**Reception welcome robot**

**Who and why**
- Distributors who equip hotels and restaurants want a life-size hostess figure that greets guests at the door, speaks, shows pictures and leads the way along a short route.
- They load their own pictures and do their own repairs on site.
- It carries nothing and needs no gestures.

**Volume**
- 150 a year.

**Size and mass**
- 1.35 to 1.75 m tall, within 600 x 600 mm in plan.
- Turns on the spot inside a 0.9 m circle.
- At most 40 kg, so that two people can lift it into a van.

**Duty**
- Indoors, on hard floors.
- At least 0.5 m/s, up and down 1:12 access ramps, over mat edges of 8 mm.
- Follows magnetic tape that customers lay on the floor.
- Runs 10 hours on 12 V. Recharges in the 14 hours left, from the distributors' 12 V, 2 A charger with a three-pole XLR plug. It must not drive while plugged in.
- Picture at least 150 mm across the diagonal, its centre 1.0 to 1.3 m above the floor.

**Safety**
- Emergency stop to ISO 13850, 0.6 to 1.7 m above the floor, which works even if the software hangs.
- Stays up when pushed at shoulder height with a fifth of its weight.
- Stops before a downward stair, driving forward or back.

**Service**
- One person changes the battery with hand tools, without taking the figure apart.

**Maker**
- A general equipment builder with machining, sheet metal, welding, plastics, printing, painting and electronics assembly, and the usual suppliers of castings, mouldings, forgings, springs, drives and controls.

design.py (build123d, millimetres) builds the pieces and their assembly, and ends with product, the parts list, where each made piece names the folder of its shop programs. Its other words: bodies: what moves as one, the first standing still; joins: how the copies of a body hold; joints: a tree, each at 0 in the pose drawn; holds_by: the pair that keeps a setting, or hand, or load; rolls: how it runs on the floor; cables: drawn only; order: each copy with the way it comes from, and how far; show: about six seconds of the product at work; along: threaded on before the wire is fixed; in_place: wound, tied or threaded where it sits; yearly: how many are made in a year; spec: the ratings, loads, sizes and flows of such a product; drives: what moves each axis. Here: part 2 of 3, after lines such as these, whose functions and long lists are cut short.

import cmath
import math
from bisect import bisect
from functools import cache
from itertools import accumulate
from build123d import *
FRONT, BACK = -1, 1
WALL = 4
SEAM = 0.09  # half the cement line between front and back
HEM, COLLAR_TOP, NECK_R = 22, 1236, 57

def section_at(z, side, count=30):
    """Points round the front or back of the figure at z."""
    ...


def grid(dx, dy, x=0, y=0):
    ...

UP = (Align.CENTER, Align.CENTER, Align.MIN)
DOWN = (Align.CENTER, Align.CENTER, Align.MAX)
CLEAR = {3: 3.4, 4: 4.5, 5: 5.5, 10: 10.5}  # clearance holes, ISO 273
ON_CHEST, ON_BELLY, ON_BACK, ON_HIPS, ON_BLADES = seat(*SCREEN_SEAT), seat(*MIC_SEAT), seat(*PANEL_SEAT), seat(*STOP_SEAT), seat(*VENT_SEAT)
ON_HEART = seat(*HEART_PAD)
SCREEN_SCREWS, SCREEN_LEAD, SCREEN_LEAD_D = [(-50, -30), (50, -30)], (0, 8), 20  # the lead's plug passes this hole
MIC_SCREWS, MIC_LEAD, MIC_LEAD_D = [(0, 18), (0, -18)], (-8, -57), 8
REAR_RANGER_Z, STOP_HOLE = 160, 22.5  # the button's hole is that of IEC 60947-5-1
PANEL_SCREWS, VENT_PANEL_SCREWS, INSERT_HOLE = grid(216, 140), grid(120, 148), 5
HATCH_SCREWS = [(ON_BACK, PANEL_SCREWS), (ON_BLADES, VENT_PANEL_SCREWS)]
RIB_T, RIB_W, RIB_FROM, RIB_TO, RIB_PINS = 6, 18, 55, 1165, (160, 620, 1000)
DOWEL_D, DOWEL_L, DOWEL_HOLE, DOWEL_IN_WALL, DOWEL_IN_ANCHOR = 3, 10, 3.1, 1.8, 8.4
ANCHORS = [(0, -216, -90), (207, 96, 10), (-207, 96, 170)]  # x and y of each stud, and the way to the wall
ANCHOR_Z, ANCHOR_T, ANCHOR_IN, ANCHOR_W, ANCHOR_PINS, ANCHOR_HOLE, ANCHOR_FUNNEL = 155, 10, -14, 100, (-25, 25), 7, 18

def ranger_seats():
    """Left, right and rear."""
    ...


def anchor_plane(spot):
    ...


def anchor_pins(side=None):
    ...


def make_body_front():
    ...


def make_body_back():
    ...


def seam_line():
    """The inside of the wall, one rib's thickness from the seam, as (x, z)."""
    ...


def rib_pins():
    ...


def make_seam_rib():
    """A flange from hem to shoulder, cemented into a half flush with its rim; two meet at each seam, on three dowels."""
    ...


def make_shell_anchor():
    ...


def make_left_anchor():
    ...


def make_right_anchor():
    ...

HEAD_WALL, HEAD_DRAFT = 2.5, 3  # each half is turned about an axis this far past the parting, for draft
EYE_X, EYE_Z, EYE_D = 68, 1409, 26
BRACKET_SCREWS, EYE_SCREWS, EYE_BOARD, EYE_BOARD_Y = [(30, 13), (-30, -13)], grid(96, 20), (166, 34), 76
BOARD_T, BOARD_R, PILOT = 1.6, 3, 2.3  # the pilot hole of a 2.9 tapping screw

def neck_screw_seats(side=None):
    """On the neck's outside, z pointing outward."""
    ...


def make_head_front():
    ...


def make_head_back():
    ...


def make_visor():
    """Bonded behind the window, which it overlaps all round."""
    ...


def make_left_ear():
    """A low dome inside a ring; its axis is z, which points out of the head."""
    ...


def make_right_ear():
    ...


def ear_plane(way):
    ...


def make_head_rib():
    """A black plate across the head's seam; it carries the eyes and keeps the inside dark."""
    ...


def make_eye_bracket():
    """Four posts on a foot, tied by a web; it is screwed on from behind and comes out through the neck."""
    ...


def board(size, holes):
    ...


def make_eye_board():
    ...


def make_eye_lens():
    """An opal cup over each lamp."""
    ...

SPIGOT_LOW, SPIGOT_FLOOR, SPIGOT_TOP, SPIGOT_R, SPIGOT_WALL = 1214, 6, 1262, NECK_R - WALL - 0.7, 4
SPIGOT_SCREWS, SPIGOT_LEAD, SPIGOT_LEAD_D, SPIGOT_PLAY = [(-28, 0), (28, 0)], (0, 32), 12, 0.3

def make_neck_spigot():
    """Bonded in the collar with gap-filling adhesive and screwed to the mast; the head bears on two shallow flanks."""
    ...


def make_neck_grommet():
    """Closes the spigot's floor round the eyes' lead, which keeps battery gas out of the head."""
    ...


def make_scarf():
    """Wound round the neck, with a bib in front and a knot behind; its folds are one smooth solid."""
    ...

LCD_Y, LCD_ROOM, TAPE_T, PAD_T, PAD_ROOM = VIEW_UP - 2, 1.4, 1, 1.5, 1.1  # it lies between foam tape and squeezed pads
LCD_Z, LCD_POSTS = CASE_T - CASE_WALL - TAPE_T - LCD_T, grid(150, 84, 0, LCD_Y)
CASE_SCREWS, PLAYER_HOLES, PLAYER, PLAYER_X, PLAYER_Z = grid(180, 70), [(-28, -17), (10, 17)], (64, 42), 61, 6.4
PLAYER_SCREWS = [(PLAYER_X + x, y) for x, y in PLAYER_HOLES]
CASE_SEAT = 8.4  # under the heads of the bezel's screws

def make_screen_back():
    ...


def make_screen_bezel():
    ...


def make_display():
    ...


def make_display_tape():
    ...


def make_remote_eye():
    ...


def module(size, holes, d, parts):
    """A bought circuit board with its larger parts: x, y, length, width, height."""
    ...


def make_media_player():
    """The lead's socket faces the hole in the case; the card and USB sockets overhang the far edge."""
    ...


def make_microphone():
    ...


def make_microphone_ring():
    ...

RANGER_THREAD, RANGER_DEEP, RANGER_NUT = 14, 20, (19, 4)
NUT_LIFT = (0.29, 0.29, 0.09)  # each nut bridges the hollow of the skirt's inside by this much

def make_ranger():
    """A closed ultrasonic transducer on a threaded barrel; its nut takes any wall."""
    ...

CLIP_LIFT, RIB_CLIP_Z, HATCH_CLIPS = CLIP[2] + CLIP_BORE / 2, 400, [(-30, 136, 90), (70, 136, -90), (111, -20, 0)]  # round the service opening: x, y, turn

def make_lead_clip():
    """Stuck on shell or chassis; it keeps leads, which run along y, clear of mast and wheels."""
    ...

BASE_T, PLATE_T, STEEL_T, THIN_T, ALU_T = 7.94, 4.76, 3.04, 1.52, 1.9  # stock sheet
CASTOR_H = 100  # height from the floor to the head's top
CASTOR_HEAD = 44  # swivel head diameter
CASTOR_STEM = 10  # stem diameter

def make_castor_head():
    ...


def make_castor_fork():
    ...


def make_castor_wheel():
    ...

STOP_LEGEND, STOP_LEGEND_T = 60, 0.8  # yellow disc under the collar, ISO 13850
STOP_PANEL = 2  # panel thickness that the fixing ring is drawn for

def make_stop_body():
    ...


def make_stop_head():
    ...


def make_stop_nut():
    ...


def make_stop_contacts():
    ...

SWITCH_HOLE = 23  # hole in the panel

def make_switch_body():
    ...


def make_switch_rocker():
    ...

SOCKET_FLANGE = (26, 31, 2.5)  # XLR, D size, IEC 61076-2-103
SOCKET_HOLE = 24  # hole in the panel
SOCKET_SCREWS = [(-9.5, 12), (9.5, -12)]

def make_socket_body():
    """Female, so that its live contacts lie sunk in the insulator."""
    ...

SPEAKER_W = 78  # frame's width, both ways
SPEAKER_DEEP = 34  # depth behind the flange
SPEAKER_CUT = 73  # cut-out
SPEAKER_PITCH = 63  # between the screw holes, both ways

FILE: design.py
SPEAKER_HOLE = 4  # screw hole
SPEAKER_TRAY = 20  # basket depth
SPEAKER_MAG = 50  # magnet diameter
SPEAKER_MAG_T = 8  # magnet thickness
SPEAKER_MAG_ID = 22  # magnet's hole
SPEAKER_PLATE = 3  # thickness of each steel plate at the magnet


def make_speaker_frame():
    a, b = SPEAKER_CUT / 2 - 1.5, min(SPEAKER_MAG / 2 + 3, SPEAKER_CUT / 2 - 2)
    with BuildPart() as frame:
        with BuildSketch(Plane.XZ):  # 0.8 mm sheet, pressed to a bowl
            with BuildLine():
                Polyline((0, -SPEAKER_TRAY), (b, -SPEAKER_TRAY), (a + 0.9, 0), (a + 0.9, 0.8), (a, 0.8), (b - 0.9, -SPEAKER_TRAY + 0.8), (0, -SPEAKER_TRAY + 0.8), close=True)
            make_face()
        revolve(axis=Axis.Z)
        with PolarLocations((a + b) / 2, 4):
            with Locations((0, 0, -SPEAKER_TRAY * 0.48)):
                Box(12, SPEAKER_CUT * 0.42, SPEAKER_TRAY * 0.5, mode=Mode.SUBTRACT)  # windows behind the cone
        with BuildSketch():
            with BuildSketch(mode=Mode.PRIVATE) as rounds:
                Circle(SPEAKER_W / 2)
                with GridLocations(SPEAKER_PITCH, SPEAKER_PITCH, 2, 2):
                    Circle(SPEAKER_HOLE)
            make_hull(rounds.sketch.edges())
            Circle(a, mode=Mode.SUBTRACT)
            with GridLocations(SPEAKER_PITCH, SPEAKER_PITCH, 2, 2):
                Circle(SPEAKER_HOLE / 2, mode=Mode.SUBTRACT)
        extrude(amount=0.8)
        with Locations((0, 0, -SPEAKER_TRAY), (0, 0, -SPEAKER_TRAY - SPEAKER_PLATE - SPEAKER_MAG_T)):
            Cylinder(SPEAKER_MAG / 2 - 1, SPEAKER_PLATE, align=(Align.CENTER, Align.CENTER, Align.MAX))
        with Locations((0, 0, -SPEAKER_TRAY)):
            Cylinder(SPEAKER_MAG_ID / 2 - 2, SPEAKER_DEEP - SPEAKER_TRAY, align=(Align.CENTER, Align.CENTER, Align.MAX))  # the pole
    return frame.part


def make_speaker_magnet():
    with BuildPart() as magnet:
        with Locations((0, 0, -SPEAKER_TRAY - SPEAKER_PLATE)):
            Cylinder(SPEAKER_MAG / 2, SPEAKER_MAG_T, align=(Align.CENTER, Align.CENTER, Align.MAX))
            Cylinder(SPEAKER_MAG_ID / 2, SPEAKER_MAG_T, align=(Align.CENTER, Align.CENTER, Align.MAX), mode=Mode.SUBTRACT)
        chamfer(magnet.edges().filter_by(GeomType.CIRCLE), 0.5)
    return magnet.part


def make_speaker_cone():
    a, c, low, roll = SPEAKER_CUT / 2 - 1.5, SPEAKER_MAG_ID / 2 - 1.4, -SPEAKER_TRAY + 2.5, 0.08 * SPEAKER_W
    with BuildPart() as cone:
        with BuildSketch(Plane.XZ):  # edge, half-round roll, cone and dust cap: one curve drawn twice, 0.4 mm apart
            with BuildLine():
                for z in (0.8, 1.2):
                    Line((a + 1.5, z), (a - 0.5, z))
                    ThreePointArc((a - 0.5, z), (a - 0.5 - roll / 2, z + 0.35 * roll), (a - 0.5 - roll, z))
                    Line((a - 0.5 - roll, z), (c, low + z))
                    ThreePointArc((c, low + z), (c / 2, low + z + 0.26 * c), (0, low + z + 0.35 * c))
                Line((a + 1.5, 0.8), (a + 1.5, 1.2))
                Line((0, low + 0.35 * c + 0.8), (0, low + 0.35 * c + 1.2))
            make_face()
        revolve(axis=Axis.Z)
        with BuildSketch(Plane.XY.offset(0.8)):  # the card ring that holds the edge down
            Circle(SPEAKER_W / 2 - 0.5)
            Circle(a + 0.5, mode=Mode.SUBTRACT)
            with GridLocations(SPEAKER_PITCH, SPEAKER_PITCH, 2, 2):
                Circle(SPEAKER_HOLE, mode=Mode.SUBTRACT)
        extrude(amount=1.2)
    return cone.part


def make_speaker_terminals():
    inner = SPEAKER_MAG / 2 - 0.9
    long = min(SPEAKER_CUT / 2 - 0.8, SPEAKER_MAG / 2 + 8) - inner  # so that the tags pass the cut-out
    with BuildPart() as terminals:
        with Locations((0, -inner, -SPEAKER_TRAY)):
            Box(10, 2.8, 1, align=(Align.CENTER, Align.MAX, Align.MAX))  # fibre board under the bowl's floor
        with Locations((-3, -inner, -SPEAKER_TRAY - 1), (3, -inner, -SPEAKER_TRAY - 1)):
            Box(2.4, long, 0.5, align=(Align.CENTER, Align.MAX, Align.MAX))
    return terminals.part


# ---------------------------------------------------------------- thumb screws, as sold
THUMB_SCREW, STRAP_SCREW = (3, 10, 12, 2.5, 2.5), (5, 12, 20, 4, 11.5)  # thread, length, head, knurled disc, height with the collar
KNURL = 34  # grooves


def knurled_screw(d, long, head, disc, high):
    with BuildPart() as screw:
        with Locations((0, 0, high)):
            Cylinder(head / 2, disc, align=DOWN)
        chamfer(screw.edges(), disc * 0.12)
        with Locations((0, 0, high - disc / 2)), PolarLocations(head / 2, KNURL):
            Box(0.6, 0.6, disc, rotation=(0, 0, 45), mode=Mode.SUBTRACT)  # straight knurl
        Cylinder(d, high - disc / 2, align=UP)
        Cylinder(d / 2, long, align=DOWN)
        chamfer(screw.faces().sort_by(Axis.Z)[0].edges(), d / 10)
    return screw.part


# ---------------------------------------------------------------- chassis: all of it lies under the skirt
# It stands rigidly on four wheels at the skirt's corners: two large drive wheels in front and two castors behind.
# The centre of mass lies 271 high and 116 behind the axle. Of 333 N each tyre bears 105 N, and an uneven floor lifts a castor, never a tyre.
# A 10 mm mat asks a grip of 0.58 for the tyres and 0.68 for the castors from a dead stop (0.6 will do from 0.05 m/s), and 5.2 N m a wheel; a 1:12 ramp asks 1.3 N m.
# Switched off, it rolls at a push of about 22 N, and so is parked on the level.
FLOOR, RIM_GAP = 20, 3  # top of the base plate; its rim follows the hem's inside at this gap
BASE_Z = FLOOR - BASE_T
TRACK, AXLE_Y, WHEEL_D, WHEEL_W, HUB_W, WHEEL_ROOM = 250, -114, 150, 32, 36, (40, 114)
AXLE_Z, WHEEL_X = WHEEL_D / 2, TRACK / 2
CASTOR_X, CASTOR_Y, CASTOR_ROOM, CASTOR_WASHER = 110, 170, 72, (20, 10.5, 2)
MOTOR_FACE, MOTOR_SCREWS, MOTOR_BOSS, MOTOR_LEAN = 95, grid(40, 40), 20, 35  # one gear motor leans back and one forward, so that their cans pass each other
CRADLE_W, CRADLE_HOLES = 76, [(44, 0), (44, -26), (-44, 0), (-44, 26)]  # a driver reaches these between the cans
BRIDGE_W, BRIDGE_WEB, BRIDGE_HOLES = 66, 35, grid(30, 44)
MAST, MAST_WALL, MAST_FOOT, MAST_FOOT_Y, CROSSBAR = 25, 1.5, (63, 52), -7, (80, 34)
MAST_SCREWS, MAST_LOW, MAST_TOP = grid(48, 36, 0, MAST_FOOT_Y), FLOOR + PLATE_T, SPIGOT_LOW - PLATE_T
BATTERY, BATTERY_Y, TERMINALS, TERMINAL_DROP = (181, 77, 167), 61, [(78, 24), (-78, 24)], 2  # 12 V 20 Ah; plus, minus
BATTERY_Z, TRAY_LIP, TRAY_EAR, TRAY_SCREW = FLOOR + THIN_T, 20, (112, 56), (102, 16)
BATTERY_TOP = BATTERY_Z + BATTERY[2]
STRAP_L, STRAP_W, STRAP_T, STRAP_X, STRAP_Y = 220, 25, 3, 98, -9
BATTERY_PLAY, CUSHION, CUSHION_ROOM = 0.8, (150, STRAP_W, 10), 7  # squeezed foam holds batteries of any make
SHELL_W, SHELL_FOOT, SHELL_WEB, SHELL_TIP, SHELL_HOLES, STUD_D, STUD_L = 40, -52, -20, 11, [(-40, -11), (-40, 11)], 6, 25  # outward from the stud
PILLAR_D, PILLAR_L, PILLARS, POST_SINK = 12, BATTERY[2] + CUSHION_ROOM, [(90, -22), (-90, -22), (162, -104), (-162, -104)], 11.2  # two more carry the battery strap
DECK_Z = FLOOR + PILLAR_L
DECK = [(104, -14), (172, -82), (172, -118), (100, -190), (-100, -190), (-172, -118), (-172, -82), (-104, -14)]
BOARD, BOARD_HOLES, BOARD_Z = (120, 110), grid(110, 100), DECK_Z + 10
DRIVER_AT, CONTROLLER_AT = (62, -91), (-62, -91)
SOUND, SOUND_HOLES, SOUND_AT = (60, 36), grid(52, 28), (-62, -168)
SONAR, SONAR_HOLES, SONAR_AT = (50, 36), grid(42, 28), (2, -168)
RADIO, RADIO_HOLES, RADIO_AT = (44, 30), [(-18, -11), (18, 11)], (60, -168)
STANDOFFS = [(x + u, y + v) for (x, y), holes in ((DRIVER_AT, BOARD_HOLES), (CONTROLLER_AT, BOARD_HOLES), (SOUND_AT, SOUND_HOLES), (SONAR_AT, SONAR_HOLES), (RADIO_AT, RADIO_HOLES)) for u, v in holes]
GUIDE, GUIDE_EAR, GUIDE_NECK, GUIDE_AT, GUIDE_PITCH = (100, 24, 10), 5, 8, (0, -211), 124
GUIDE_SCREWS = [(way * GUIDE_PITCH / 2, GUIDE_AT[1]) for way in (1, -1)]
# Step sensors look down and outward under the hem, one on each side of every wheel's track.
# From any angle they see a stair's edge 83 of travel ahead of a tyre, and it stops in 64 from 0.6 m/s. It backs at 0.3 m/s: 70 of warning, 31 to stop.
STEP_SPOTS = [*((way * x, y) for x, y in ((90, -184), (160, -136), (190, 135)) for way in (1, -1)), (0, 223)]  # the bend of each one's bracket
STEP_D, STEP_L, STEP_NOSE, STEP_NUT, STEP_TILT, STEP_NOTCHES = 12, 45, 8, (17, 4), 30, (14, 14, 14, 14, 50, 50, 14)
STEP_W, STEP_FOOT, STEP_UP, STEP_END, STEP_HOLES = 22, 17, 22, 10, [(-9, -5), (-9, 5)]  # STEP_UP: from the bend to the sensor
RADAR, RADAR_AT = (32, 8, 24), (0, ANCHORS[0][1] - SHELL_WEB - STEEL_T, 120)
# Clips for the step sensors' leads: z and turn on each shell bracket's web; x, y and turn on the base plate and on the castor bridge
WEB_CLIPS, PLATE_CLIPS, BRIDGE_CLIP = [(125, 0), (80, -90), (115, 90)], [(190, -70, 0), (120, 4, 90), (0, -44, 90), (-190, -70, 0), (-120, 4, -90)], (-100, 146, 90)


def placed(places, points):
    """Where the points of a piece lie in plan, for each of its places."""
    return [(round(p.X, 2), round(p.Y, 2)) for place in places for p in ((place * Pos(*q)).position for q in points)]


def both_sides(points):
    """The points on the left, then their mirror images."""
    return [(way * x, y) for way in (1, -1) for x, y in points]


SIDES = (0, 180)  # the right drive is the left one turned round
CRADLE_AT, BRIDGE_AT = Pos(0, AXLE_Y), Pos(0, CASTOR_Y)
SHELL_BRACKETS = [Location((x, y), turn) for x, y, turn in ANCHORS]
STEP_BRACKETS = [Location((x, y, FLOOR), math.copysign(90, y)) for x, y in STEP_SPOTS]
CRADLE_SCREWS, BRIDGE_SCREWS = placed([CRADLE_AT], CRADLE_HOLES), placed([BRIDGE_AT], BRIDGE_HOLES)
SHELL_SCREWS, STEP_SCREWS = placed(SHELL_BRACKETS, SHELL_HOLES), placed(STEP_BRACKETS, STEP_HOLES)
STRAP_SCREWS, TRAY_SCREWS = both_sides([(STRAP_X, BATTERY_Y + STRAP_Y)]), both_sides([(TRAY_SCREW[0], BATTERY_Y + TRAY_SCREW[1])])
BASE_THREADS = [*CRADLE_SCREWS, *GUIDE_SCREWS, *MAST_SCREWS, *TRAY_SCREWS, *BRIDGE_SCREWS, *SHELL_SCREWS, *STEP_SCREWS]  # tapped M5
CASTOR_SPOTS = both_sides([(CASTOR_X, CASTOR_Y)])


def rim_points():
    """Points round the base plate; every other one is the middle of an arc."""
    hem = section_at(HEM, FRONT)[:-1] + section_at(HEM, BACK)[:0:-1]
    inward = lambda k: (hem[k + 1] - hem[k - 1]).normalized().rotate(Axis.Z, 90)
    return [(round(p.X, 1), round(p.Y, 1)) for p in (hem[k] + inward(k) * (WALL + RIM_GAP) for k in range(0, len(hem), 6))]


def make_base_plate():
    """Its weight keeps the figure upright, and its rim catches it when it is pushed over."""
    rim = rim_points()
    with BuildPart() as plate:
        with BuildSketch():
            with BuildLine() as outline:
                for k in range(0, len(rim), 2):
                    ThreePointArc(rim[k - 2], rim[k - 1], rim[k])
            make_face()
            for x, y in CASTOR_SPOTS:  # the castors swivel here
                with Locations(Location((x, y), math.degrees(math.atan2(y, x)))), Locations((CASTOR_ROOM / 2, 0)):
                    SlotCenterToCenter(CASTOR_ROOM, 2 * CASTOR_ROOM, mode=Mode.SUBTRACT)
            for place, wide in zip(STEP_BRACKETS, STEP_NOTCHES):  # ways for the beams
                with Locations(place * Pos(STEP_UP - 4, 0, -FLOOR)):
                    RectangleRounded(80, wide, 4, align=(Align.MIN, Align.CENTER), mode=Mode.SUBTRACT)
            with Locations((0, GUIDE_AT[1] - GUIDE[1] / 2)):
                RectangleRounded(GUIDE[0] + 4, 2 * GUIDE[1] + 3, 3, mode=Mode.SUBTRACT)
            with Locations(*both_sides([(WHEEL_X, AXLE_Y)])):
                RectangleRounded(*WHEEL_ROOM, 8, mode=Mode.SUBTRACT)
            with Locations(*BASE_THREADS):
                Circle(2.5, mode=Mode.SUBTRACT)
        extrude(amount=BASE_T, dir=(0, 0, 1))
        fillet(plate.edges().filter_by(Axis.Z).filter_by(lambda e: e.distance_to(outline.line) < 0.01 < min(e.distance_to(p) for p in rim)), 2)  # the notches' horns
        with Locations(*[Location(p, (180, 0, 0)) for p in PILLARS + STRAP_SCREWS]):
            CounterSinkHole(CLEAR[5] / 2, POST_SINK / 2, BASE_T, 90)
    return plate.part


def folded(path, thick, wide, y=0):
    """A strip along Y whose middle line runs through path (x, z); every bend has an inner radius of one thickness."""
    with BuildPart() as strip:
        with BuildSketch(Plane.XZ.offset(-y)):
            with BuildLine():
                FilletPolyline(*path, radius=1.5 * thick)
            trace(line_width=thick)
        extrude(amount=wide / 2, both=True)
    return strip.part


MID, HALF = STEEL_T / 2, PLATE_T / 2
CRADLE_CHEEK = [(MOTOR_FACE + HALF, FLOOR + HALF), (MOTOR_FACE + HALF, AXLE_Z + CRADLE_W / 2)]
CRADLE_PATH = [(-x, z) for x, z in CRADLE_CHEEK[::-1]] + CRADLE_CHEEK
BRIDGE_WING = [(BRIDGE_WEB, FLOOR + HALF), (BRIDGE_WEB, CASTOR_H + HALF), (CASTOR_X + CASTOR_HEAD / 2, CASTOR_H + HALF)]
BRIDGE_PATH = [(-x, z) for x, z in BRIDGE_WING[::-1]] + BRIDGE_WING
SHELL_PATH = [(SHELL_FOOT, FLOOR + MID), (SHELL_WEB + MID, FLOOR + MID), (SHELL_WEB + MID, ANCHOR_Z - MID), (SHELL_TIP, ANCHOR_Z - MID)]
TRAY_SIDE, TRAY_L = BATTERY[1] / 2 + BATTERY_PLAY + THIN_T / 2, 150
TRAY_PATH = [(-TRAY_SIDE, TRAY_LIP), (-TRAY_SIDE, THIN_T / 2), (TRAY_SIDE, THIN_T / 2), (TRAY_SIDE, TRAY_LIP)]
STEP_TAB = Plane(Pos(0, 0, THIN_T / 2) * Rot(0, -STEP_TILT, 0) * Pos(STEP_UP, 0))  # the middle of the bracket's sheet, at the sensor
STEP_PATH = [(-STEP_FOOT, THIN_T / 2), (0, THIN_T / 2), tuple(STEP_TAB.from_local_coords((STEP_END, 0)))[::2]]


def pierced(strip, *groups):
    """The strip with upright holes; each group is a diameter, a height and its places."""
    with BuildPart() as part:
        add(strip)
        for d, z, places in groups:
            with Locations(*[(*p, z) for p in places]):
                Cylinder(d / 2, 3 * PLATE_T, mode=Mode.SUBTRACT)
    return part.part


def make_motor_cradle():
    """A channel across the base plate, with a gear motor inside each cheek; it lifts out with both drives and their wheels."""
    channel = pierced(folded(CRADLE_PATH, PLATE_T, CRADLE_W), (CLEAR[5], FLOOR, CRADLE_HOLES))
    with BuildPart() as cradle:
        add(channel)
        fillet(cradle.edges().filter_by(Axis.X).group_by(Axis.Z)[-1], 28)
        with BuildSketch(*[Plane(Rot(0, 0, turn) * DRIVE.offset(MOTOR_FACE).location) for turn in SIDES]):
            Circle(MOTOR_BOSS / 2 + 0.15)  # pilots the gearbox
            with Locations(*MOTOR_SCREWS):
                Circle(CLEAR[5] / 2)
        extrude(amount=PLATE_T, mode=Mode.SUBTRACT)
    return cradle.part


def make_castor_bridge():
    """Screwed down in its middle, with a castor under each wing."""
    strip = pierced(folded(BRIDGE_PATH, PLATE_T, BRIDGE_W), (CLEAR[5], FLOOR, BRIDGE_HOLES), (CLEAR[CASTOR_STEM], CASTOR_H, both_sides([(CASTOR_X, 0)])))
    with BuildPart() as bridge:
        add(strip)
        ends = bridge.edges().filter_by(Axis.Z).group_by(Axis.X)
        fillet(ends[0] + ends[-1], CASTOR_HEAD / 2)
    return bridge.part


def make_shell_bracket():
    return pierced(folded(SHELL_PATH, STEEL_T, SHELL_W), (CLEAR[5], FLOOR, SHELL_HOLES), (STUD_D, ANCHOR_Z, [(0, 0)]))


def make_step_bracket():
    """Its tab rises along x, so that the sensor looks that way at the floor."""
    strip = pierced(folded(STEP_PATH, THIN_T, STEP_W), (CLEAR[5], 0, STEP_HOLES))
    with BuildPart() as bracket:
        add(strip)
        fillet(bracket.edges().filter_by(Axis((0, 0, 0), STEP_TAB.z_dir)).group_by(Axis.X)[-1], STEP_END)
        with Locations(STEP_TAB):
            Cylinder(STEP_D / 2 + 0.25, 2 * THIN_T, mode=Mode.SUBTRACT)
    return bracket.part


def make_battery_strap():
    with BuildPart() as strap:
        Box(STRAP_L, STRAP_W, STRAP_T, align=UP)
        with GridLocations(2 * STRAP_X, 0, 2, 1):
            Hole(CLEAR[5] / 2)
    return strap.part


TRAY_HOLES = [(y - BATTERY_Y, x) for x, y in STRAP_SCREWS + TRAY_SCREWS]


def make_battery_tray():
    """A channel along y, with an ear at each end."""
    strip = folded(TRAY_PATH, THIN_T, TRAY_L)
    with BuildPart() as tray:
        add(strip)
        with BuildSketch():
            RectangleRounded(TRAY_EAR[1], 2 * TRAY_EAR[0], 4)
        extrude(amount=THIN_T)
        with Locations(*TRAY_HOLES):
            Hole(CLEAR[5] / 2, 2 * THIN_T)
    return tray.part


def flat(size, radius, thick, *groups):
    with BuildPart() as plate:
        with BuildSketch():
            RectangleRounded(*size, radius)
            for d, places in groups:
                with Locations(*places):
                    Circle(d / 2, mode=Mode.SUBTRACT)
        extrude(amount=thick)
    return plate.part


def make_mast_foot():
    return flat(MAST_FOOT, 5, PLATE_T, (CLEAR[5], [(x, y - MAST_FOOT_Y) for x, y in MAST_SCREWS]), (10, [(0, -MAST_FOOT_Y)]))


def make_crossbar():
    return flat(CROSSBAR, 5, PLATE_T, (5, SPIGOT_SCREWS), (10, [(0, 0)]))  # tapped M5; the middle hole vents the tube


def make_mast():
    with BuildPart() as mast:
        with BuildSketch():
            RectangleRounded(MAST, MAST, 2 * MAST_WALL)
            RectangleRounded(MAST - 2 * MAST_WALL, MAST - 2 * MAST_WALL, MAST_WALL, mode=Mode.SUBTRACT)
        extrude(amount=MAST_TOP - MAST_LOW)
    return mast.part


def make_deck():
    with BuildPart() as deck:
        with BuildSketch() as plan:
            Polygon(*DECK[::-1], align=None)
            fillet(plan.vertices(), 8)
            for d, places in ((CLEAR[5], PILLARS), (4.2, STANDOFFS)):
                with Locations(*places):
                    Circle(d / 2, mode=Mode.SUBTRACT)
        extrude(amount=ALU_T)
    return deck.part


def round_part(outline):
    """Turned about z from its half section, as (diameter, z)."""
    with BuildPart() as part:
        with BuildSketch(Plane.XZ):
            with BuildLine():
                Polyline(*[(d / 2, z) for d, z in outline], close=True)
            make_face()
        revolve(axis=Axis.Z)
    return part.part


CHAMFER, TAP_DEEP = 0.5, 16


def tapped(part, *ends):
    """The part with blind tapped holes on its axis; each end is a thread size, a height and the way in."""
    with BuildPart() as done:
        add(part)
        for d, z, way in ends:
            with Locations(Plane((0, 0, z), z_dir=(0, 0, -way))):
                Cylinder(d / 2, TAP_DEEP, align=DOWN, mode=Mode.SUBTRACT)
    return done.part


def make_pillar():
    d, c = PILLAR_D, CHAMFER
    return tapped(round_part([(0, 0), (d - 2 * c, 0), (d, c), (d, PILLAR_L - c), (d - 2 * c, PILLAR_L), (0, PILLAR_L)]), (5, 0, 1), (5, PILLAR_L, -1))


def ring(outer, bore, long, z=0):
    return round_part([(bore, z), (outer, z), (outer, z + long), (bore, z + long)])


# ---------------------------------------------------------------- wheel drive, on DRIVE: z runs outward along the axle, y toward the motor
DRIVE = Plane(Pos(0, 0, AXLE_Z) * Rot(-MOTOR_LEAN, 0, 0) * Plane.YZ.location)
SHAFT_D, COLLAR_D, SHAFT_IN, HUB_END = 12, 15, 30, WHEEL_X + HUB_W / 2
SHAFT_END = HUB_END - MOTOR_FACE - 0.5  # it ends short, so that the washer clamps the hub
KEY_W, KEY_L, KEYWAY = 4, 20, 2.5  # DIN 6885 A
IN_KEYWAY = Plane((0, SHAFT_D / 2 - KEYWAY, 0), x_dir=(0, 0, 1), z_dir=(0, 1, 0))


def make_key():
    with BuildPart() as key:
        with BuildSketch():
            SlotOverall(KEY_L, KEY_W)
        extrude(amount=KEY_W)
        chamfer(key.faces().sort_by(Axis.Z)[0].edges() + key.faces().sort_by(Axis.Z)[-1].edges(), 0.2)
    return key.part


RIM_D, BUSH_D = 126, 22


def make_wheel_bush():
    """The steel centre that the wheel is moulded on; it takes the key and the end screw's clamp. Its knurl is left off."""
    with BuildPart() as bush:
        Cylinder(BUSH_D / 2, HUB_W)
        Hole((SHAFT_D + 0.04) / 2)
        Box(KEY_W, SHAFT_D / 2 + 1.8, HUB_W, align=(Align.CENTER, Align.MIN, Align.CENTER), mode=Mode.SUBTRACT)
    return bush.part


def make_wheel_hub():
    half = [(BUSH_D, HUB_W / 2), (28, HUB_W / 2), (32, 4), (RIM_D - 14, 4), (RIM_D - 10, WHEEL_W / 2), (RIM_D, WHEEL_W / 2)]
    blank = round_part(half + [(d, -z) for d, z in half[::-1]])
    with BuildPart() as hub:
        add(blank)
        with PolarLocations(37, 6):
            Hole(12)
    return hub.part


def make_tyre():
    with BuildPart() as tyre:
        Cylinder(WHEEL_D / 2, WHEEL_W)
        fillet(tyre.edges().filter_by(GeomType.CIRCLE), 6)
        Hole(RIM_D / 2)
    return tyre.part


GEARBOX_W, GEARBOX_T, CAN_OFF, CAN_D, CAN_L, ENCODER_L = 54, 40, 60, 50, 76, 16  # CAN_OFF: from the output shaft to the motor's axis
CAN_AXIS, CAN_TABS, CAN_TAB_L = Plane((0, CAN_OFF, -GEARBOX_T), x_dir=(1, 0, 0), z_dir=(0, 0, -1)), [(0, 21), (0, -21)], 8


def make_gearbox():
    """Flat spur gearbox, three stages, 38:1, which can be driven back; its output shaft runs in two ball bearings and carries the wheel. Its face is z = 0."""
    with BuildPart() as box:
        with BuildSketch() as outline:
            with Locations((0, -GEARBOX_W / 2)):
                Rectangle(GEARBOX_W, CAN_OFF + GEARBOX_W / 2, align=(Align.CENTER, Align.MIN))
            fillet(outline.vertices().group_by(Axis.Y)[0], 7)
            with Locations((0, CAN_OFF)):
                Circle(GEARBOX_W / 2)
        extrude(amount=-GEARBOX_T)
        Cylinder(MOTOR_BOSS / 2, PLATE_T, align=UP)
        with Locations((0, 0, -GEARBOX_T)):
            Cylinder(18, 1.5, align=DOWN)
        with Locations((0, 0, -SHAFT_IN)):
            Cylinder(COLLAR_D / 2 + 0.05, 2 * SHAFT_IN, align=UP, mode=Mode.SUBTRACT)
        with Locations(*MOTOR_SCREWS):
            Cylinder(2.5, 10, align=DOWN, mode=Mode.SUBTRACT)
    return box.part


def make_motor():
    with BuildPart() as can:
        with Locations(CAN_AXIS):
            Cylinder(CAN_D / 2, CAN_L, align=UP)
        fillet(can.edges().group_by(Axis.Z)[0], 2)
        with Locations(CAN_AXIS.offset(CAN_L)), Locations(*CAN_TABS):
            Box(4.8, 0.8, CAN_TAB_L, align=UP)
    return can.part


def make_encoder():
    with BuildPart() as cap:
        with Locations(CAN_AXIS.offset(CAN_L)):
            Cylinder(16, ENCODER_L, align=UP)
        fillet(cap.edges().group_by(Axis.Z)[0], 2)
    return cap.part


def make_output_shaft():
    c, collar, end = CHAMFER, HUB_END - HUB_W - MOTOR_FACE, SHAFT_END
    blank = tapped(round_part([(0, 0.2 - SHAFT_IN), (COLLAR_D, 0.2 - SHAFT_IN), (COLLAR_D, collar), (SHAFT_D, collar), (SHAFT_D, end - c), (SHAFT_D - 2 * c, end), (0, end)]), (5, end, -1))
    with BuildPart() as shaft:
        add(blank)
        with BuildSketch(IN_KEYWAY):
            with Locations((WHEEL_X - MOTOR_FACE, 0)):
                SlotOverall(KEY_L, KEY_W)
        extrude(amount=SHAFT_D, mode=Mode.SUBTRACT)
    return shaft.part


def make_battery():
    with BuildPart() as battery:
        Box(*BATTERY, align=UP)
        fillet(battery.edges(), 3)
        for x, y in TERMINALS:
            with Locations((x, y, BATTERY[2])):
                Box(26, 30, 24, mode=Mode.SUBTRACT)
            with Locations((x, y, BATTERY[2] - TERMINAL_DROP)):
                Cylinder(6, 10, align=DOWN)
                Cylinder(2.5, 10, align=DOWN, mode=Mode.SUBTRACT)
    return battery.part


def foam_strip(size):
    with BuildPart() as strip:
        Box(*size, align=DOWN)
    return strip.part


FUSE_BOX, FUSE_LUG = (50, 20, 12), 2


def make_terminal_fuse():
    """An insulated holder that is screwed onto the plus post and shrouds it; the blade fuse lies under its lid."""
    with BuildPart() as holder:
        with Locations((10 - FUSE_BOX[0] / 2, 0, TERMINAL_DROP + 1)):
            Box(*FUSE_BOX, align=UP)
        with Locations((-24, 0, TERMINAL_DROP + 1 + FUSE_BOX[2])):
            Box(24, 10, 8, align=UP)
        fillet(holder.edges().filter_by(Axis.Z), 2)
        Cylinder(9, 16)
        Cylinder(6.2, 8, align=DOWN, mode=Mode.SUBTRACT)
        with Locations((0, 0, FUSE_LUG)):
            Cylinder(5.5, 20, align=UP, mode=Mode.SUBTRACT)
        Hole(CLEAR[5] / 2)
    return holder.part


def make_driver_board():
    return board(BOARD, BOARD_HOLES)


def make_controller_board():
    return board(BOARD, BOARD_HOLES)


def make_sound_module():
    return module(SOUND, SOUND_HOLES, 3.2, [(-8, -6, 15, 15, 2), (12, -6, 10, 8, 6), (-10, 13, 12, 6, 7), (10, 13, 10, 7, 9)])


SONAR_PLUGS = (10, -10, 0)  # left, right and rear ranger


def make_sonar_module():
    return module(SONAR, SONAR_HOLES, 3.2, [(0, 13, 12, 6, 7), *((x, 0, 7, 7, 9) for x in SONAR_PLUGS), *((x, -13, 8, 6, 7) for x in SONAR_PLUGS)])


def make_radio_receiver():
    return module(RADIO, RADIO_HOLES, 3.2, [(0, 0, 10, 6, 2), (-4, 11, 10, 6, 7), (6, -10, 24, 5, 5)])


def make_guide_sensor():
    """A row of Hall switches that finds the floor tape and its stop marks; it hangs by its ears in a notch of the base plate, and its lead leaves by the neck."""
    with BuildPart() as sensor:
        Box(*GUIDE, align=DOWN)
        chamfer(sensor.edges().group_by(Axis.Z)[0], 3)
        with BuildSketch():
            SlotCenterToCenter(GUIDE_PITCH, 16)
            with GridLocations(GUIDE_PITCH, 0, 2, 1):
                Circle(CLEAR[5] / 2, mode=Mode.SUBTRACT)
        extrude(amount=-GUIDE_EAR)
        Cylinder(GUIDE_NECK / 2, GUIDE_NECK, align=UP)
    return sensor.part


def make_radar():
    """It looks through the skirt, along the lane between the two rangers' beams; its back is y = 0."""
    with BuildPart() as radar:
        Box(*RADAR, align=(Align.CENTER, Align.MAX, Align.CENTER))
        fillet(radar.edges().filter_by(Axis.Y), 3)
    return radar.part


def make_step_sensor():
    return round_part([(0, 0.5), (9, 0.5), (9, 0), (STEP_D - 1, 0), (STEP_D, 0.5), (STEP_D, STEP_L - 5), (6, STEP_L - 5), (5, STEP_L), (0, STEP_L)])


LOOM_D, LOOM_Y = 4, -MAST / 2 - 2.3
TIES = (340, 540, 740, 920)
# In-line plugs on the mast, each behind a hatch: side (0 is its back), z, thickness, width, length
COUPLERS = {"Panel": (1, 420, 18, 36, 50), "Stop": (-1, 420, 8, 11.5, 30), "Ranger": (0, 485, 8, 18, 30), "Microphone": (1, 1010, 8, 14, 30), "Screen": (1, 1100, 8, 18, 30), "Eye": (-1, 1100, 7, 9, 30)}


def coupler(name):
    """A keyed plug in its socket, along z, with its back on x = 0; the two are drawn as one."""
    thick, wide, long = COUPLERS[name][2:]
    with BuildPart() as pair:
        with Locations((thick / 2, 0, 0)):
            Box(thick - 2, wide - 2, long)
        with Locations((thick / 2, 0, -long / 6)):
            Box(thick, wide, 2 * long / 3)
        with Locations((thick, 0, long / 6)):  # latch
            Box(3, wide / 3, long / 3)
    return pair.part


def make_cable_tie():
    """Drawn closed round the mast and the leads on its front."""
    with BuildPart() as tie:
        with BuildSketch():
            with Locations((0, -LOOM_D / 2 - 0.3)):
                RectangleRounded(MAST + 2.4, MAST + LOOM_D + 3, 3.2)
                RectangleRounded(MAST, MAST + LOOM_D + 0.6, 2, mode=Mode.SUBTRACT)
        extrude(amount=4.8)
        with Locations((0, MAST / 2 + 1, 2.4)):
            Box(6, 5, 7.5, align=(Align.CENTER, Align.MIN, Align.CENTER))
    return tie.part


# ---------------------------------------------------------------- service panel, on ON_BACK, and vent panel, on ON_BLADES
PANEL, VENT_PANEL = (232, 264), (168, 164)
SWITCH_AT, SOCKET_AT, CHARGE_FUSE_AT, GAUGE_AT, SPEAKER_AT = (-66, 60), (66, 60), (66, 10), (0, 60), (0, -50)
VENT, VENTS = (24, 4), [(10 * k, 48) for k in range(-5, 6)]  # air comes in at the hem and leaves here
GAUGE, GAUGE_CUT, FUSE_HOLE = (48, 29), (45.6, 26.6), 15
SOCKET_FIXINGS = [(SOCKET_AT[0] + x, SOCKET_AT[1] + y) for x, y in SOCKET_SCREWS]
SPEAKER_SCREWS, SPEAKER_GAP = grid(SPEAKER_PITCH, SPEAKER_PITCH, *SPEAKER_AT), 7
SPEAKER_FOAM = 8  # as sold; squeezed to 5.8 between the panel and the speaker's card ring
GRILLE_D, GRILLE_PITCH = 6, 8  # half open
GRILLE = [(SPEAKER_AT[0] + x, SPEAKER_AT[1] + y) for j in range(-4, 5) for i in range(-6, 7) for x, y in [(GRILLE_PITCH * (i + j / 2), GRILLE_PITCH * j * math.sqrt(3) / 2)] if math.hypot(x, y) < 30]
PANEL_HOLES = [(CLEAR[4], PANEL_SCREWS), (SWITCH_HOLE + 0.05, [SWITCH_AT]), (SOCKET_HOLE, [SOCKET_AT]), (PILOT, SOCKET_FIXINGS), (FUSE_HOLE + 0.2, [CHARGE_FUSE_AT]), (CLEAR[3], SPEAKER_SCREWS), (GRILLE_D, GRILLE)]


def make_service_panel():
    plate = flat(PANEL, 10, ALU_T, *PANEL_HOLES)
    with BuildPart() as panel:
        add(plate)
        with Locations(GAUGE_AT):
            Box(*GAUGE_CUT, ALU_T, align=UP, mode=Mode.SUBTRACT)
    return panel.part


def make_vent_panel():
    plate = flat(VENT_PANEL, 10, ALU_T, (CLEAR[4], VENT_PANEL_SCREWS))
    with BuildPart() as panel:
        add(plate)
        with BuildSketch():
            with Locations(*VENTS):
                SlotOverall(*VENT, rotation=90)
        extrude(amount=ALU_T, mode=Mode.SUBTRACT)
    return panel.part


def make_gauge():
    with BuildPart() as gauge:
        Box(*GAUGE, 2, align=UP)
        Box(GAUGE_CUT[0] - 0.3, GAUGE_CUT[1] - 0.3, 20, align=DOWN)
        with Locations((0, 0, -ALU_T - 0.1)):
            Box(GAUGE_CUT[0] + 1, 8, 4, align=DOWN)  # its clips
        with Locations((0, 0, 2)):
            Box(38, 18, 0.8, mode=Mode.SUBTRACT)
    return gauge.part


def make_fuse_holder():
    blank = round_part([(0, -38), (12, -38), (12, -12), (FUSE_HOLE, -12), (FUSE_HOLE, 0), (19, 0), (19, 3), (9, 3), (9, -4), (6.6, -4), (6.6, -30), (0, -30)])
    with BuildPart() as holder:
        add(blank)
        with Locations((0, 0, -38)):
            with GridLocations(0, 8, 1, 2):
                Box(4.8, 0.8, 8, align=DOWN)
    return holder.part


def make_fuse_cap():
    return round_part([(0, -29.8), (6.4, -29.8), (6.4, -3), (9, -3), (9, 3), (15, 3), (14, 11), (0, 11)])


def make_fuse_nut():
    return nut(FUSE_HOLE, 19, 3)


# ---------------------------------------------------------------- standard parts
def nut(d, flats, high):
    with BuildPart() as part:
        with BuildSketch():
            RegularPolygon(flats / 2, 6, major_radius=False)
            Circle(d / 2, mode=Mode.SUBTRACT)
        extrude(amount=high)
    return part.part


def lock_nut(d):
    flats, hexagon, high = {3: (5.5, 2.4, 4), 10: (16, 8.4, 11.4)}[d]
    blank, collar = nut(d, flats, hexagon), round_part([(d, hexagon), (0.95 * flats, hexagon), (0.8 * flats, high), (d, high)])
    with BuildPart() as part:
        add([blank, collar])
    return part.part


def screw(d, long, head, key, deep):
    """head: its outline above the bearing face; key: the socket across its flats."""
    blank = round_part([(0, -long), (0.76 * d, -long), (d, 0.12 * d - long), *head, (0, head[-1][1])])
    with BuildPart() as part:
        add(blank)
        with BuildSketch(Plane.XY.offset(head[-1][1])):
            RegularPolygon(key / 2, 6, major_radius=False)
        extrude(amount=-deep, mode=Mode.SUBTRACT)
    return part.part

@cache
def cap_screw(d, long):
    wide, key = {5: (8.5, 4), 6: (10, 5)}[d]
    return screw(d, long, [(d, 0), (wide, 0), (wide, 0.9 * d), (0.9 * wide, d)], key, 0.55 * d)


@cache
def button_screw(d, long):
    wide, key = {3: (5.7, 2), 4: (7.6, 2.5)}[d]
    return screw(d, long, [(d, 0), (wide, 0), (wide, 0.08 * d), (0.82 * wide, 0.32 * d), (0.5 * wide, 0.55 * d)], key, 0.32 * d)


@cache
def tapping_screw(d, long):
    wide = 1.9 * d
    blank = round_part([(0, -long), (0.2 * d, -long), (d, 0.8 * d - long), (d, 0), (wide, 0), (wide, 0.45 * d), (0.65 * wide, 0.83 * d), (0, 0.83 * d)])
    with BuildPart() as part:
        add(blank)
        with Locations((0, 0, 0.83 * d)):
            for turn in (0, 90):
                Box(d, 0.22 * d, d, rotation=(0, 0, turn), mode=Mode.SUBTRACT)
    return part.part


def sunk_screw(d, long):
    """ISO 10642; its top is z = 0."""
    return screw(d, long, [(d, -0.62 * d), (2.24 * d, 0)], *{3: (2, 1.1), 5: (3, 1.9)}[d])


def clinch_stud():
    return round_part([(0, 0), (STUD_D, 0), (STUD_D, STUD_L - 0.6), (STUD_D - 1.2, STUD_L), (0, STUD_L)])


def knurled_nut():
    return round_part([(6, 0), (12, 0), (12, 7.8), (24, 7.8), (24, 13.8), (6, 13.8)])


def dowel_pin():
    return round_part([(0, 0), (DOWEL_D - 0.6, 0), (DOWEL_D, 0.3), (DOWEL_D, DOWEL_L - 0.3), (DOWEL_D - 0.6, DOWEL_L), (0, DOWEL_L)])


def insert(d, long):
    return ring(d + 1, d, long, -long)


# ---------------------------------------------------------------- places
def at(places, z, on=Plane.XY, down=False):
    """Places at height z on a plane; down turns the piece over."""
    return [on.location * Location((*p, z), (180 * down, 0, 0)) for p in places]


def on_axles(*along, flip=False, across=((0, 0),)):
    """Places on the left drive, then on the right one; flip turns the piece end for end."""
    return [CRADLE_AT * Rot(0, 0, turn) * DRIVE.location * Location((*p, x), (0, 180 * flip, 0)) for turn in SIDES for x in along for p in across]


ACROSS = Plane.XZ.offset(-RIB_T / 2)
ON_RIB = Plane((0, -RIB_T / 2, EYE_Z), x_dir=(1, 0, 0), z_dir=(0, -1, 0))
EYE_LIFT = EYE_BOARD_Y - RIB_T / 2
CASTORS = [Location((*p, CASTOR_H), (0, 0, 90)) for p in CASTOR_SPOTS]
STEP_SEATS = [Plane(p * STEP_TAB.location) for p in STEP_BRACKETS]
STUDS, ON_LEGEND, ON_HEART_LEGEND = [(x, y) for x, y, _ in ANCHORS], ON_HIPS.offset(STOP_LEGEND_T), ON_HEART.offset(STOP_LEGEND_T)
POSTS, POST_Z, STRAP_Z = [(x, BATTERY_Y + y) for x, y in TERMINALS], BATTERY_TOP - TERMINAL_DROP, BATTERY_Z + PILLAR_L
BOARD_TOP = BOARD_Z + BOARD_T

# Where the plugs stand on the boards, from each board's middle
DRIVER_PLUGS = {"supply": (-36, 48), "right motor": (-4, 48), "left motor": (28, 48), "stop": (-42, -48), "logic": (-30, -48), "control": (6, -48), "lamps": (-40, -37)}
CONTROLLER_PLUGS = {"right encoder": (-40, 47), "left encoder": (-24, 47), "charger": (-10, 47), "eyes": (2, 47), "screen": (18, 47), "microphone": (37, 47),
                    "step 4": (-50, 32), "step 2": (-38, 32), "step 3": (-26, 32), "step 1": (-14, 32), "guide": (2, 32), "radar": (38, 32), "step 6": (-50, 21), "step 7": (-38, 21), "step 5": (-26, 21),
                    "sound": (-34, -47), "sonar": (-12, -47), "radio": (4, -47), "control": (30, -47), "logic": (48, -33)}
EYE_PLUG, TERMINAL_PITCH = (0, -10), 5.08


def on_mast(name):
    side, z = COUPLERS[name][:2]
    return Rot(0, 0, 90 - 90 * side) * Pos(MAST / 2, 0, z)


STOP_CLIP_Z = 960  # on the right seam rib, for the front stop button's leads


def rib_clip(way, high):
    """Behind the left seam rib, 1, or the right one, -1."""
    x, z = min(seam_line(), key=lambda p: abs(p[1] - high))
    return Plane((way * round(x - RIB_W / 2 - 1), SEAM + RIB_T, round(z)), x_dir=(-1, 0, 0), z_dir=(0, 1, 0)).location


def clip_places():
    """Behind the left and the right seam rib, then round the service opening."""
    ribs = [rib_clip(way, RIB_CLIP_Z) for way in (1, -1)]
    return ribs + [ON_BACK.location * Pos(x, y, -WALL) * Rot(0, 180, turn) for x, y, turn in HATCH_CLIPS]


ON_WEBS = [p * Plane.YZ.offset(SHELL_WEB).location * Pos(0, z) * Rot(0, 180, turn) for p, (z, turn) in zip(SHELL_BRACKETS, WEB_CLIPS)]
ON_PLATE, ON_WING = [Location((x, y, FLOOR), turn) for x, y, turn in PLATE_CLIPS], Location((*BRIDGE_CLIP[:2], CASTOR_H + PLATE_T), BRIDGE_CLIP[2])


if __name__ == "__main__":
    gearbox, motor, encoder, output_shaft = make_gearbox(), make_motor(), make_encoder(), make_output_shaft()
    key, bush, hub, tyre, clip = make_key(), make_wheel_bush(), make_wheel_hub(), make_tyre(), make_lead_clip()
    shell_bracket, pillar, step_bracket, step_sensor = make_shell_bracket(), make_pillar(), make_step_bracket(), make_step_sensor()
    castor_head, castor_fork, castor_wheel = make_castor_head(), make_castor_fork(), make_castor_wheel()
    rib, lens, ranger, tie = make_seam_rib(), make_eye_lens(), make_ranger(), make_cable_tie()
    neck_screw, thumb_screw, strap_screw, dowel = sunk_screw(3, 8), knurled_screw(*THUMB_SCREW), knurled_screw(*STRAP_SCREW), dowel_pin()
    assembly = Compound(children=[
        Location() * make_body_front(),  # Body front-1
        Location() * make_body_back(),  # Body back-1
        *[Plane((0, side * (SEAM + RIB_T / 2), 0), x_dir=(way, 0, 0), z_dir=(0, -way, 0)).offset(-RIB_T / 2).location * rib for side in (FRONT, BACK) for way in (1, -1)],  # Seam rib
        *[p * dowel for p in at(both_sides(rib_pins()), -DOWEL_L / 2, Plane.XZ)],  # Seam dowel
        anchor_plane(ANCHORS[0]).location * make_shell_anchor(),  # Shell anchor-1
        anchor_plane(ANCHORS[1]).location * make_left_anchor(),  # Left anchor-1
        anchor_plane(ANCHORS[2]).location * make_right_anchor(),  # Right anchor-1
        *[p.offset(0.1 - DOWEL_IN_WALL).location * dowel for p in anchor_pins()],  # Dowel
        *[p.location * ranger for p in ranger_seats()],  # Ranger
        *[p.offset(-WALL - lift - RANGER_NUT[1]).location * nut(RANGER_THREAD, *RANGER_NUT) for p, lift in zip(ranger_seats(), NUT_LIFT)],  # Ranger nut
        *[p * clip for p in (*clip_places(), *ON_WEBS, *ON_PLATE, ON_WING, rib_clip(-1, STOP_CLIP_Z))],  # Lead clip
        Pos(*SPIGOT_LEAD, SPIGOT_LOW) * make_neck_grommet(),  # Neck grommet-1
        Location() * make_neck_spigot(),  # Neck spigot-1
        *[p.offset(-HEAD_WALL - SPIGOT_PLAY - 0.05).location * insert(3, 5) for p in neck_screw_seats()],  # Neck insert
        *[p.offset(-0.04).location * neck_screw for p in neck_screw_seats()],  # Neck screw
        *[p * ring(10, 5.3, 1) for p in at(SPIGOT_SCREWS, SPIGOT_LOW + SPIGOT_FLOOR)],  # Spigot washer
        *[p * cap_screw(5, 12) for p in at(SPIGOT_SCREWS, SPIGOT_LOW + SPIGOT_FLOOR + 1)],  # Spigot screw
        Location() * make_scarf(),  # Scarf-1
        Location() * make_head_front(),  # Head front-1
        Location() * make_head_back(),  # Head back-1
        Location() * make_visor(),  # Visor-1
        ear_plane(1).location * make_left_ear(),  # Left ear-1
        ear_plane(-1).location * make_right_ear(),  # Right ear-1
        ACROSS.location * make_head_rib(),  # Head rib-1
        ON_RIB.location * make_eye_bracket(),  # Eye bracket-1
        *[p * insert(3, 5) for p in at(BRACKET_SCREWS, 0, ON_RIB, True)],  # Eye insert
        ON_RIB.offset(EYE_LIFT).location * make_eye_board(),  # Eye board-1
        *[p * lens for p in at([(EYE_X, 0), (-EYE_X, 0)], EYE_LIFT + BOARD_T, ON_RIB)],  # Eye lens
        *[p * tapping_screw(2.9, 9.5) for p in at(EYE_SCREWS, EYE_LIFT + BOARD_T, ON_RIB)],  # Eye screw
        ON_CHEST.location * make_screen_back(),  # Screen back-1
        ON_CHEST.location * make_screen_bezel(),  # Screen bezel-1
        ON_CHEST.location * make_display(),  # Display-1
        ON_CHEST.location * make_display_tape(),  # Display tape-1
        *[p * round_part([(0, 0), (6, 0), (6, PAD_T), (0, PAD_T)]) for p in at(LCD_POSTS, LCD_Z - PAD_ROOM, ON_CHEST)],  # Display pad
        ON_CHEST.location * make_remote_eye(),  # Remote eye-1
        at([(PLAYER_X, 0)], PLAYER_Z, ON_CHEST)[0] * make_media_player(),  # Media player-1
        *[p * tapping_screw(2.2, 6.5) for p in at(PLAYER_SCREWS, PLAYER_Z + BOARD_T, ON_CHEST)],  # Player screw
        *[p * tapping_screw(2.9, 9.5) for p in at(CASE_SCREWS, CASE_SEAT, ON_CHEST, True)],  # Case screw
        *[p * insert(3, 5) for p in at(SCREEN_SCREWS, 0, ON_CHEST, True)],  # Screen insert
        ON_BELLY.location * make_microphone(),  # Microphone-1
        ON_BELLY.location * make_microphone_ring(),  # Microphone ring-1
        *[p * thumb_screw for p in at(SCREEN_SCREWS, -WALL, ON_CHEST, True) + at(MIC_SCREWS, -WALL, ON_BELLY, True) + at(BRACKET_SCREWS, -RIB_T, ON_RIB, True)],  # Thumb screw
        ON_BACK.location * make_service_panel(),  # Service panel-1
        ON_BLADES.location * make_vent_panel(),  # Vent panel-1
        *[p * insert(4, WALL) for plane, spots in HATCH_SCREWS for p in at(spots, 0, plane)],  # Panel insert
        *[p * button_screw(4, 6) for plane, spots in HATCH_SCREWS for p in at(spots, ALU_T, plane)],  # Panel screw
        *[p.location * ring(STOP_LEGEND, STOP_HOLE, STOP_LEGEND_T) for p in (ON_HIPS, ON_HEART)],  # Stop legend
        *[p.location * make_stop_body() for p in (ON_LEGEND, ON_HEART_LEGEND)],  # Stop button
        *[p.location * make_stop_head() for p in (ON_LEGEND, ON_HEART_LEGEND)],  # Stop head
        *[p.offset(STOP_PANEL - WALL).location * make_stop_nut() for p in (ON_HIPS, ON_HEART)],  # Stop nut
        *[p.location * make_stop_contacts() for p in (ON_LEGEND, ON_HEART_LEGEND)],  # Stop contacts
        at([SWITCH_AT], ALU_T, ON_BACK)[0] * make_switch_body(),  # Main switch-1
        at([SWITCH_AT], ALU_T, ON_BACK)[0] * make_switch_rocker(),  # Rocker-1
        at([SOCKET_AT], ALU_T, ON_BACK)[0] * make_socket_body(),  # Charge socket-1
        *[p * tapping_screw(2.9, 9.5) for p in at(SOCKET_FIXINGS, ALU_T + SOCKET_FLANGE[2], ON_BACK)],  # Socket screw
        at([CHARGE_FUSE_AT], ALU_T, ON_BACK)[0] * make_fuse_holder(),  # Charge fuse holder-1
        at([CHARGE_FUSE_AT], ALU_T, ON_BACK)[0] * make_fuse_cap(),  # Charge fuse cap-1
        at([CHARGE_FUSE_AT], -3, ON_BACK)[0] * make_fuse_nut(),  # Charge fuse holder nut-1
        at([GAUGE_AT], ALU_T, ON_BACK)[0] * make_gauge(),  # Battery gauge-1
        at([SPEAKER_AT], -SPEAKER_GAP - 0.8, ON_BACK)[0] * make_speaker_frame(),  # Speaker frame-1
        at([SPEAKER_AT], -SPEAKER_GAP - 0.8, ON_BACK)[0] * make_speaker_magnet(),  # Speaker magnet-1
        at([SPEAKER_AT], -SPEAKER_GAP - 0.8, ON_BACK)[0] * make_speaker_cone(),  # Speaker cone-1
        at([SPEAKER_AT], -SPEAKER_GAP - 0.8, ON_BACK)[0] * make_speaker_terminals(),  # Speaker terminals-1
        at([SPEAKER_AT], -SPEAKER_GAP, ON_BACK)[0] * ring(SPEAKER_W + 2, SPEAKER_CUT - 2, SPEAKER_FOAM),  # Speaker gasket-1
        *[p * ring(6, 3.2, SPEAKER_GAP) for p in at(SPEAKER_SCREWS, -SPEAKER_GAP, ON_BACK)],  # Speaker spacer
        *[p * button_screw(3, 16) for p in at(SPEAKER_SCREWS, ALU_T, ON_BACK)],  # Speaker screw
        *[p * lock_nut(3) for p in at(SPEAKER_SCREWS, -SPEAKER_GAP - 0.8, ON_BACK, True)],  # Speaker nut
        Pos(0, 0, BASE_Z) * make_base_plate(),  # Base plate-1
        Pos(*GUIDE_AT, FLOOR + GUIDE_EAR) * make_guide_sensor(),  # Guide sensor-1
        *[p * cap_screw(5, 12) for p in at(GUIDE_SCREWS, FLOOR + GUIDE_EAR)],  # Guide screw
        *[p * step_bracket for p in STEP_BRACKETS],  # Step bracket
        *[p * cap_screw(5, 8) for p in at(STEP_SCREWS, FLOOR + THIN_T)],  # Step screw
        *[p.offset(-STEP_NOSE).location * step_sensor for p in STEP_SEATS],  # Step sensor
        *[p.offset(z).location * nut(STEP_D, *STEP_NUT) for p in STEP_SEATS for z in (THIN_T / 2, -THIN_T / 2 - STEP_NUT[1])],  # Step sensor nut
        CRADLE_AT * make_motor_cradle(),  # Motor cradle-1
        *[p * cap_screw(5, 12) for p in at(CRADLE_SCREWS, FLOOR + PLATE_T)],  # Cradle screw
        *[p * gearbox for p in on_axles(MOTOR_FACE)],  # Gearbox
        *[p * motor for p in on_axles(MOTOR_FACE)],  # Motor
        *[p * encoder for p in on_axles(MOTOR_FACE)],  # Encoder
        *[p * output_shaft for p in on_axles(MOTOR_FACE)],  # Output shaft
        *[p * cap_screw(5, 12) for p in on_axles(MOTOR_FACE + PLATE_T, across=MOTOR_SCREWS)],  # Motor screw
        *[p * IN_KEYWAY.location * key for p in on_axles(WHEEL_X)],  # Key
        *[p * bush for p in on_axles(WHEEL_X)],  # Wheel bush
        *[p * hub for p in on_axles(WHEEL_X)],  # Wheel hub
        *[p * tyre for p in on_axles(WHEEL_X)],  # Tyre
        *[p * ring(15, 5.3, 2) for p in on_axles(HUB_END)],  # Axle washer
        *[p * cap_screw(5, 12) for p in on_axles(HUB_END + 2)],  # Axle screw
        BRIDGE_AT * make_castor_bridge(),  # Castor bridge-1
        *[p * cap_screw(5, 12) for p in at(BRIDGE_SCREWS, FLOOR + PLATE_T)],  # Bridge screw
        *[p * castor_head for p in CASTORS],  # Castor head
        *[p * castor_fork for p in CASTORS],  # Castor fork
        *[p * castor_wheel for p in CASTORS],  # Castor wheel
        *[p * ring(*CASTOR_WASHER) for p in at(CASTOR_SPOTS, CASTOR_H + PLATE_T)],  # Castor washer
        *[p * lock_nut(CASTOR_STEM) for p in at(CASTOR_SPOTS, CASTOR_H + PLATE_T + CASTOR_WASHER[2])],  # Castor nut
        Pos(0, MAST_FOOT_Y, FLOOR) * make_mast_foot(),  # Mast foot-1
        Pos(0, 0, MAST_LOW) * make_mast(),  # Mast-1
        Pos(0, 0, MAST_TOP) * make_crossbar(),  # Crossbar-1
        *[p * cap_screw(5, 12) for p in at(MAST_SCREWS, MAST_LOW)],  # Mast screw
        *[Pos(0, 0, z) * tie for z in TIES],  # Cable tie
        on_mast("Panel") * coupler("Panel"),  # Panel plug-1
        on_mast("Microphone") * coupler("Microphone"),  # Microphone plug-1
        on_mast("Stop") * coupler("Stop"),  # Stop plug-1
        on_mast("Ranger") * coupler("Ranger"),  # Ranger plug-1
        on_mast("Screen") * coupler("Screen"),  # Screen plug-1
        on_mast("Eye") * coupler("Eye"),  # Eye plug-1
        Location((0, BATTERY_Y, FLOOR), (0, 0, 90)) * make_battery_tray(),  # Battery tray-1
        Pos(0, BATTERY_Y, BATTERY_Z) * make_battery(),  # Battery-1
        Pos(0, BATTERY_Y + STRAP_Y, STRAP_Z) * make_battery_strap(),  # Battery strap-1
        Pos(0, BATTERY_Y + STRAP_Y, STRAP_Z) * foam_strip(CUSHION),  # Battery cushion-1
        Pos(*POSTS[0], POST_Z) * make_terminal_fuse(),  # Fuse holder-1
        *[Pos(*p, POST_Z + lug) * cap_screw(5, 8) for p, lug in zip(POSTS, (FUSE_LUG, 0))],  # Terminal screw
        *[p * cap_screw(5, 8) for p in at(TRAY_SCREWS, BATTERY_Z)],  # Tray screw
        *[p * strap_screw for p in at(STRAP_SCREWS, STRAP_Z + STRAP_T)],  # Strap screw
        *[p * shell_bracket for p in SHELL_BRACKETS],  # Shell bracket
        *[p * cap_screw(5, 10) for p in at(SHELL_SCREWS, FLOOR + STEEL_T)],  # Bracket screw
        Pos(*RADAR_AT) * make_radar(),  # Radar-1
        *[p * clinch_stud() for p in at(STUDS, ANCHOR_Z - STEEL_T)],  # Shell stud
        *[p * knurled_nut() for p in at(STUDS[1:], ANCHOR_Z + ANCHOR_T)],  # Shell nut
        *[p * pillar for p in at(PILLARS, FLOOR) + at(STRAP_SCREWS, BATTERY_Z)],  # Pillar
        *[p * sunk_screw(5, 20) for p in at(PILLARS + STRAP_SCREWS, BASE_Z, down=True)],  # Post screw
        *[p * cap_screw(5, 12) for p in at(PILLARS, DECK_Z + ALU_T)],  # Pillar screw
        Pos(0, 0, DECK_Z) * make_deck(),  # Deck-1
        *[p * ring(4.2, 3, 10) for p in at(STANDOFFS, DECK_Z)],  # Standoff
        Pos(*DRIVER_AT, BOARD_Z) * make_driver_board(),  # Driver board-1
        Pos(*CONTROLLER_AT, BOARD_Z) * make_controller_board(),  # Controller board-1
        Pos(*SOUND_AT, BOARD_Z) * make_sound_module(),  # Sound module-1
        Pos(*SONAR_AT, BOARD_Z) * make_sonar_module(),  # Sonar module-1
        Pos(*RADIO_AT, BOARD_Z) * make_radio_receiver(),  # Radio receiver-1
        *[p * button_screw(3, 6) for p in at(STANDOFFS, BOARD_TOP)],  # Board screw
    ])


# ---------------------------------------------------------------- wiring
RISE, DROP, AFT, FORE = (0, 0, 1), (0, 0, -1), (0, 1, 0), (0, -1, 0)


def lead(d, colour, start, *points):
    """start and the last of points are terminals: a place and the way the lead leaves it."""
    *path, end = points
    spot = lambda p: [round(v, 2) for v in p]
    return {"d": d, "finish": f"{colour} plastic", "through": [["frame", spot(start[0]), spot(start[1])], *(["frame", spot(p)] for p in path), ["frame", spot(end[0]), spot(-Vector(end[1]))]]}


def plug(board_at, place, aside=0):
    return (board_at[0] + place[0] + aside, board_at[1] + place[1], BOARD_TOP + 1), RISE


def terminal(name, pole):
    return (DRIVER_AT[0] + DRIVER_PLUGS[name][0] + pole * TERMINAL_PITCH / 2, DRIVER_AT[1] + DRIVER_PLUGS[name][1], BOARD_TOP + 3), AFT


def behind(plane, place, deep, x=0, y=0):
    return tuple(plane.from_local_coords((place[0] + x, place[1] + y, -deep)))


def tab(place, deep, x=0, y=0, on=ON_BACK):
    return behind(on, place, deep - ALU_T, x, y), tuple(-on.z_dir)


def pole(name, end, x=0, y=0):
    """A pole of an in-line plug; its lower end, -1, stays with the chassis."""
    thick, _, long = COUPLERS[name][2:]
    return tuple((on_mast(name) * Pos(thick / 2 + x, y, end * long / 2)).position), (0, 0, end)


def slack(d, colour, start, x, place):
    """A lead from the service panel to its plug; the loop lets the panel come 120 out."""
    (u, v, top), _ = end = pole("Panel", 1, *place)
    return lead(d, colour, start, (x, 110, start[0][2] + 20), (x, 92, top + 90), ((x + u) / 2, 50 + v / 2, top + 128 - v), (u, v + 8, top + 80), end)


def arch(d, colour, a, b, high):
    middle = (Vector(a[0]) + Vector(b[0])) / 2
    return lead(d, colour, a, (middle.X, middle.Y, BOARD_TOP + high), b)


def up_mast(name, place):
    """The way up the mast's front, in that place of the loom, and round its corner to a plug."""
    (u, _, z), _ = end = pole(name, -1)
    x, side = place * (LOOM_D + 0.1), COUPLERS[name][0]
    return [*((x, LOOM_Y, h) for h in range(TIES[0] - 20, int(z) - 50, 20)), (side * 13, LOOM_Y, z - 40), (u, -6, z - 20), end]


def tail(drive, *place):
    """A terminal on the tail of the left motor, 0, or of the right one, 1."""
    plane = Plane(on_axles(MOTOR_FACE)[drive] * CAN_AXIS.offset(CAN_L).location)
    return tuple(plane.from_local_coords(place)), tuple(plane.z_dir)


def round_deck(name, x):
    """From under the deck round its rear edge at x, and down into a plug of the controller."""
    (u, v, _), _ = end = controller(name)
    return (x, -20, DECK_Z - 28), (x, -4, DECK_Z + 4), ((x + u) / 2, -22, BOARD_TOP + 38), (u, v + 7, BOARD_TOP + 36), end
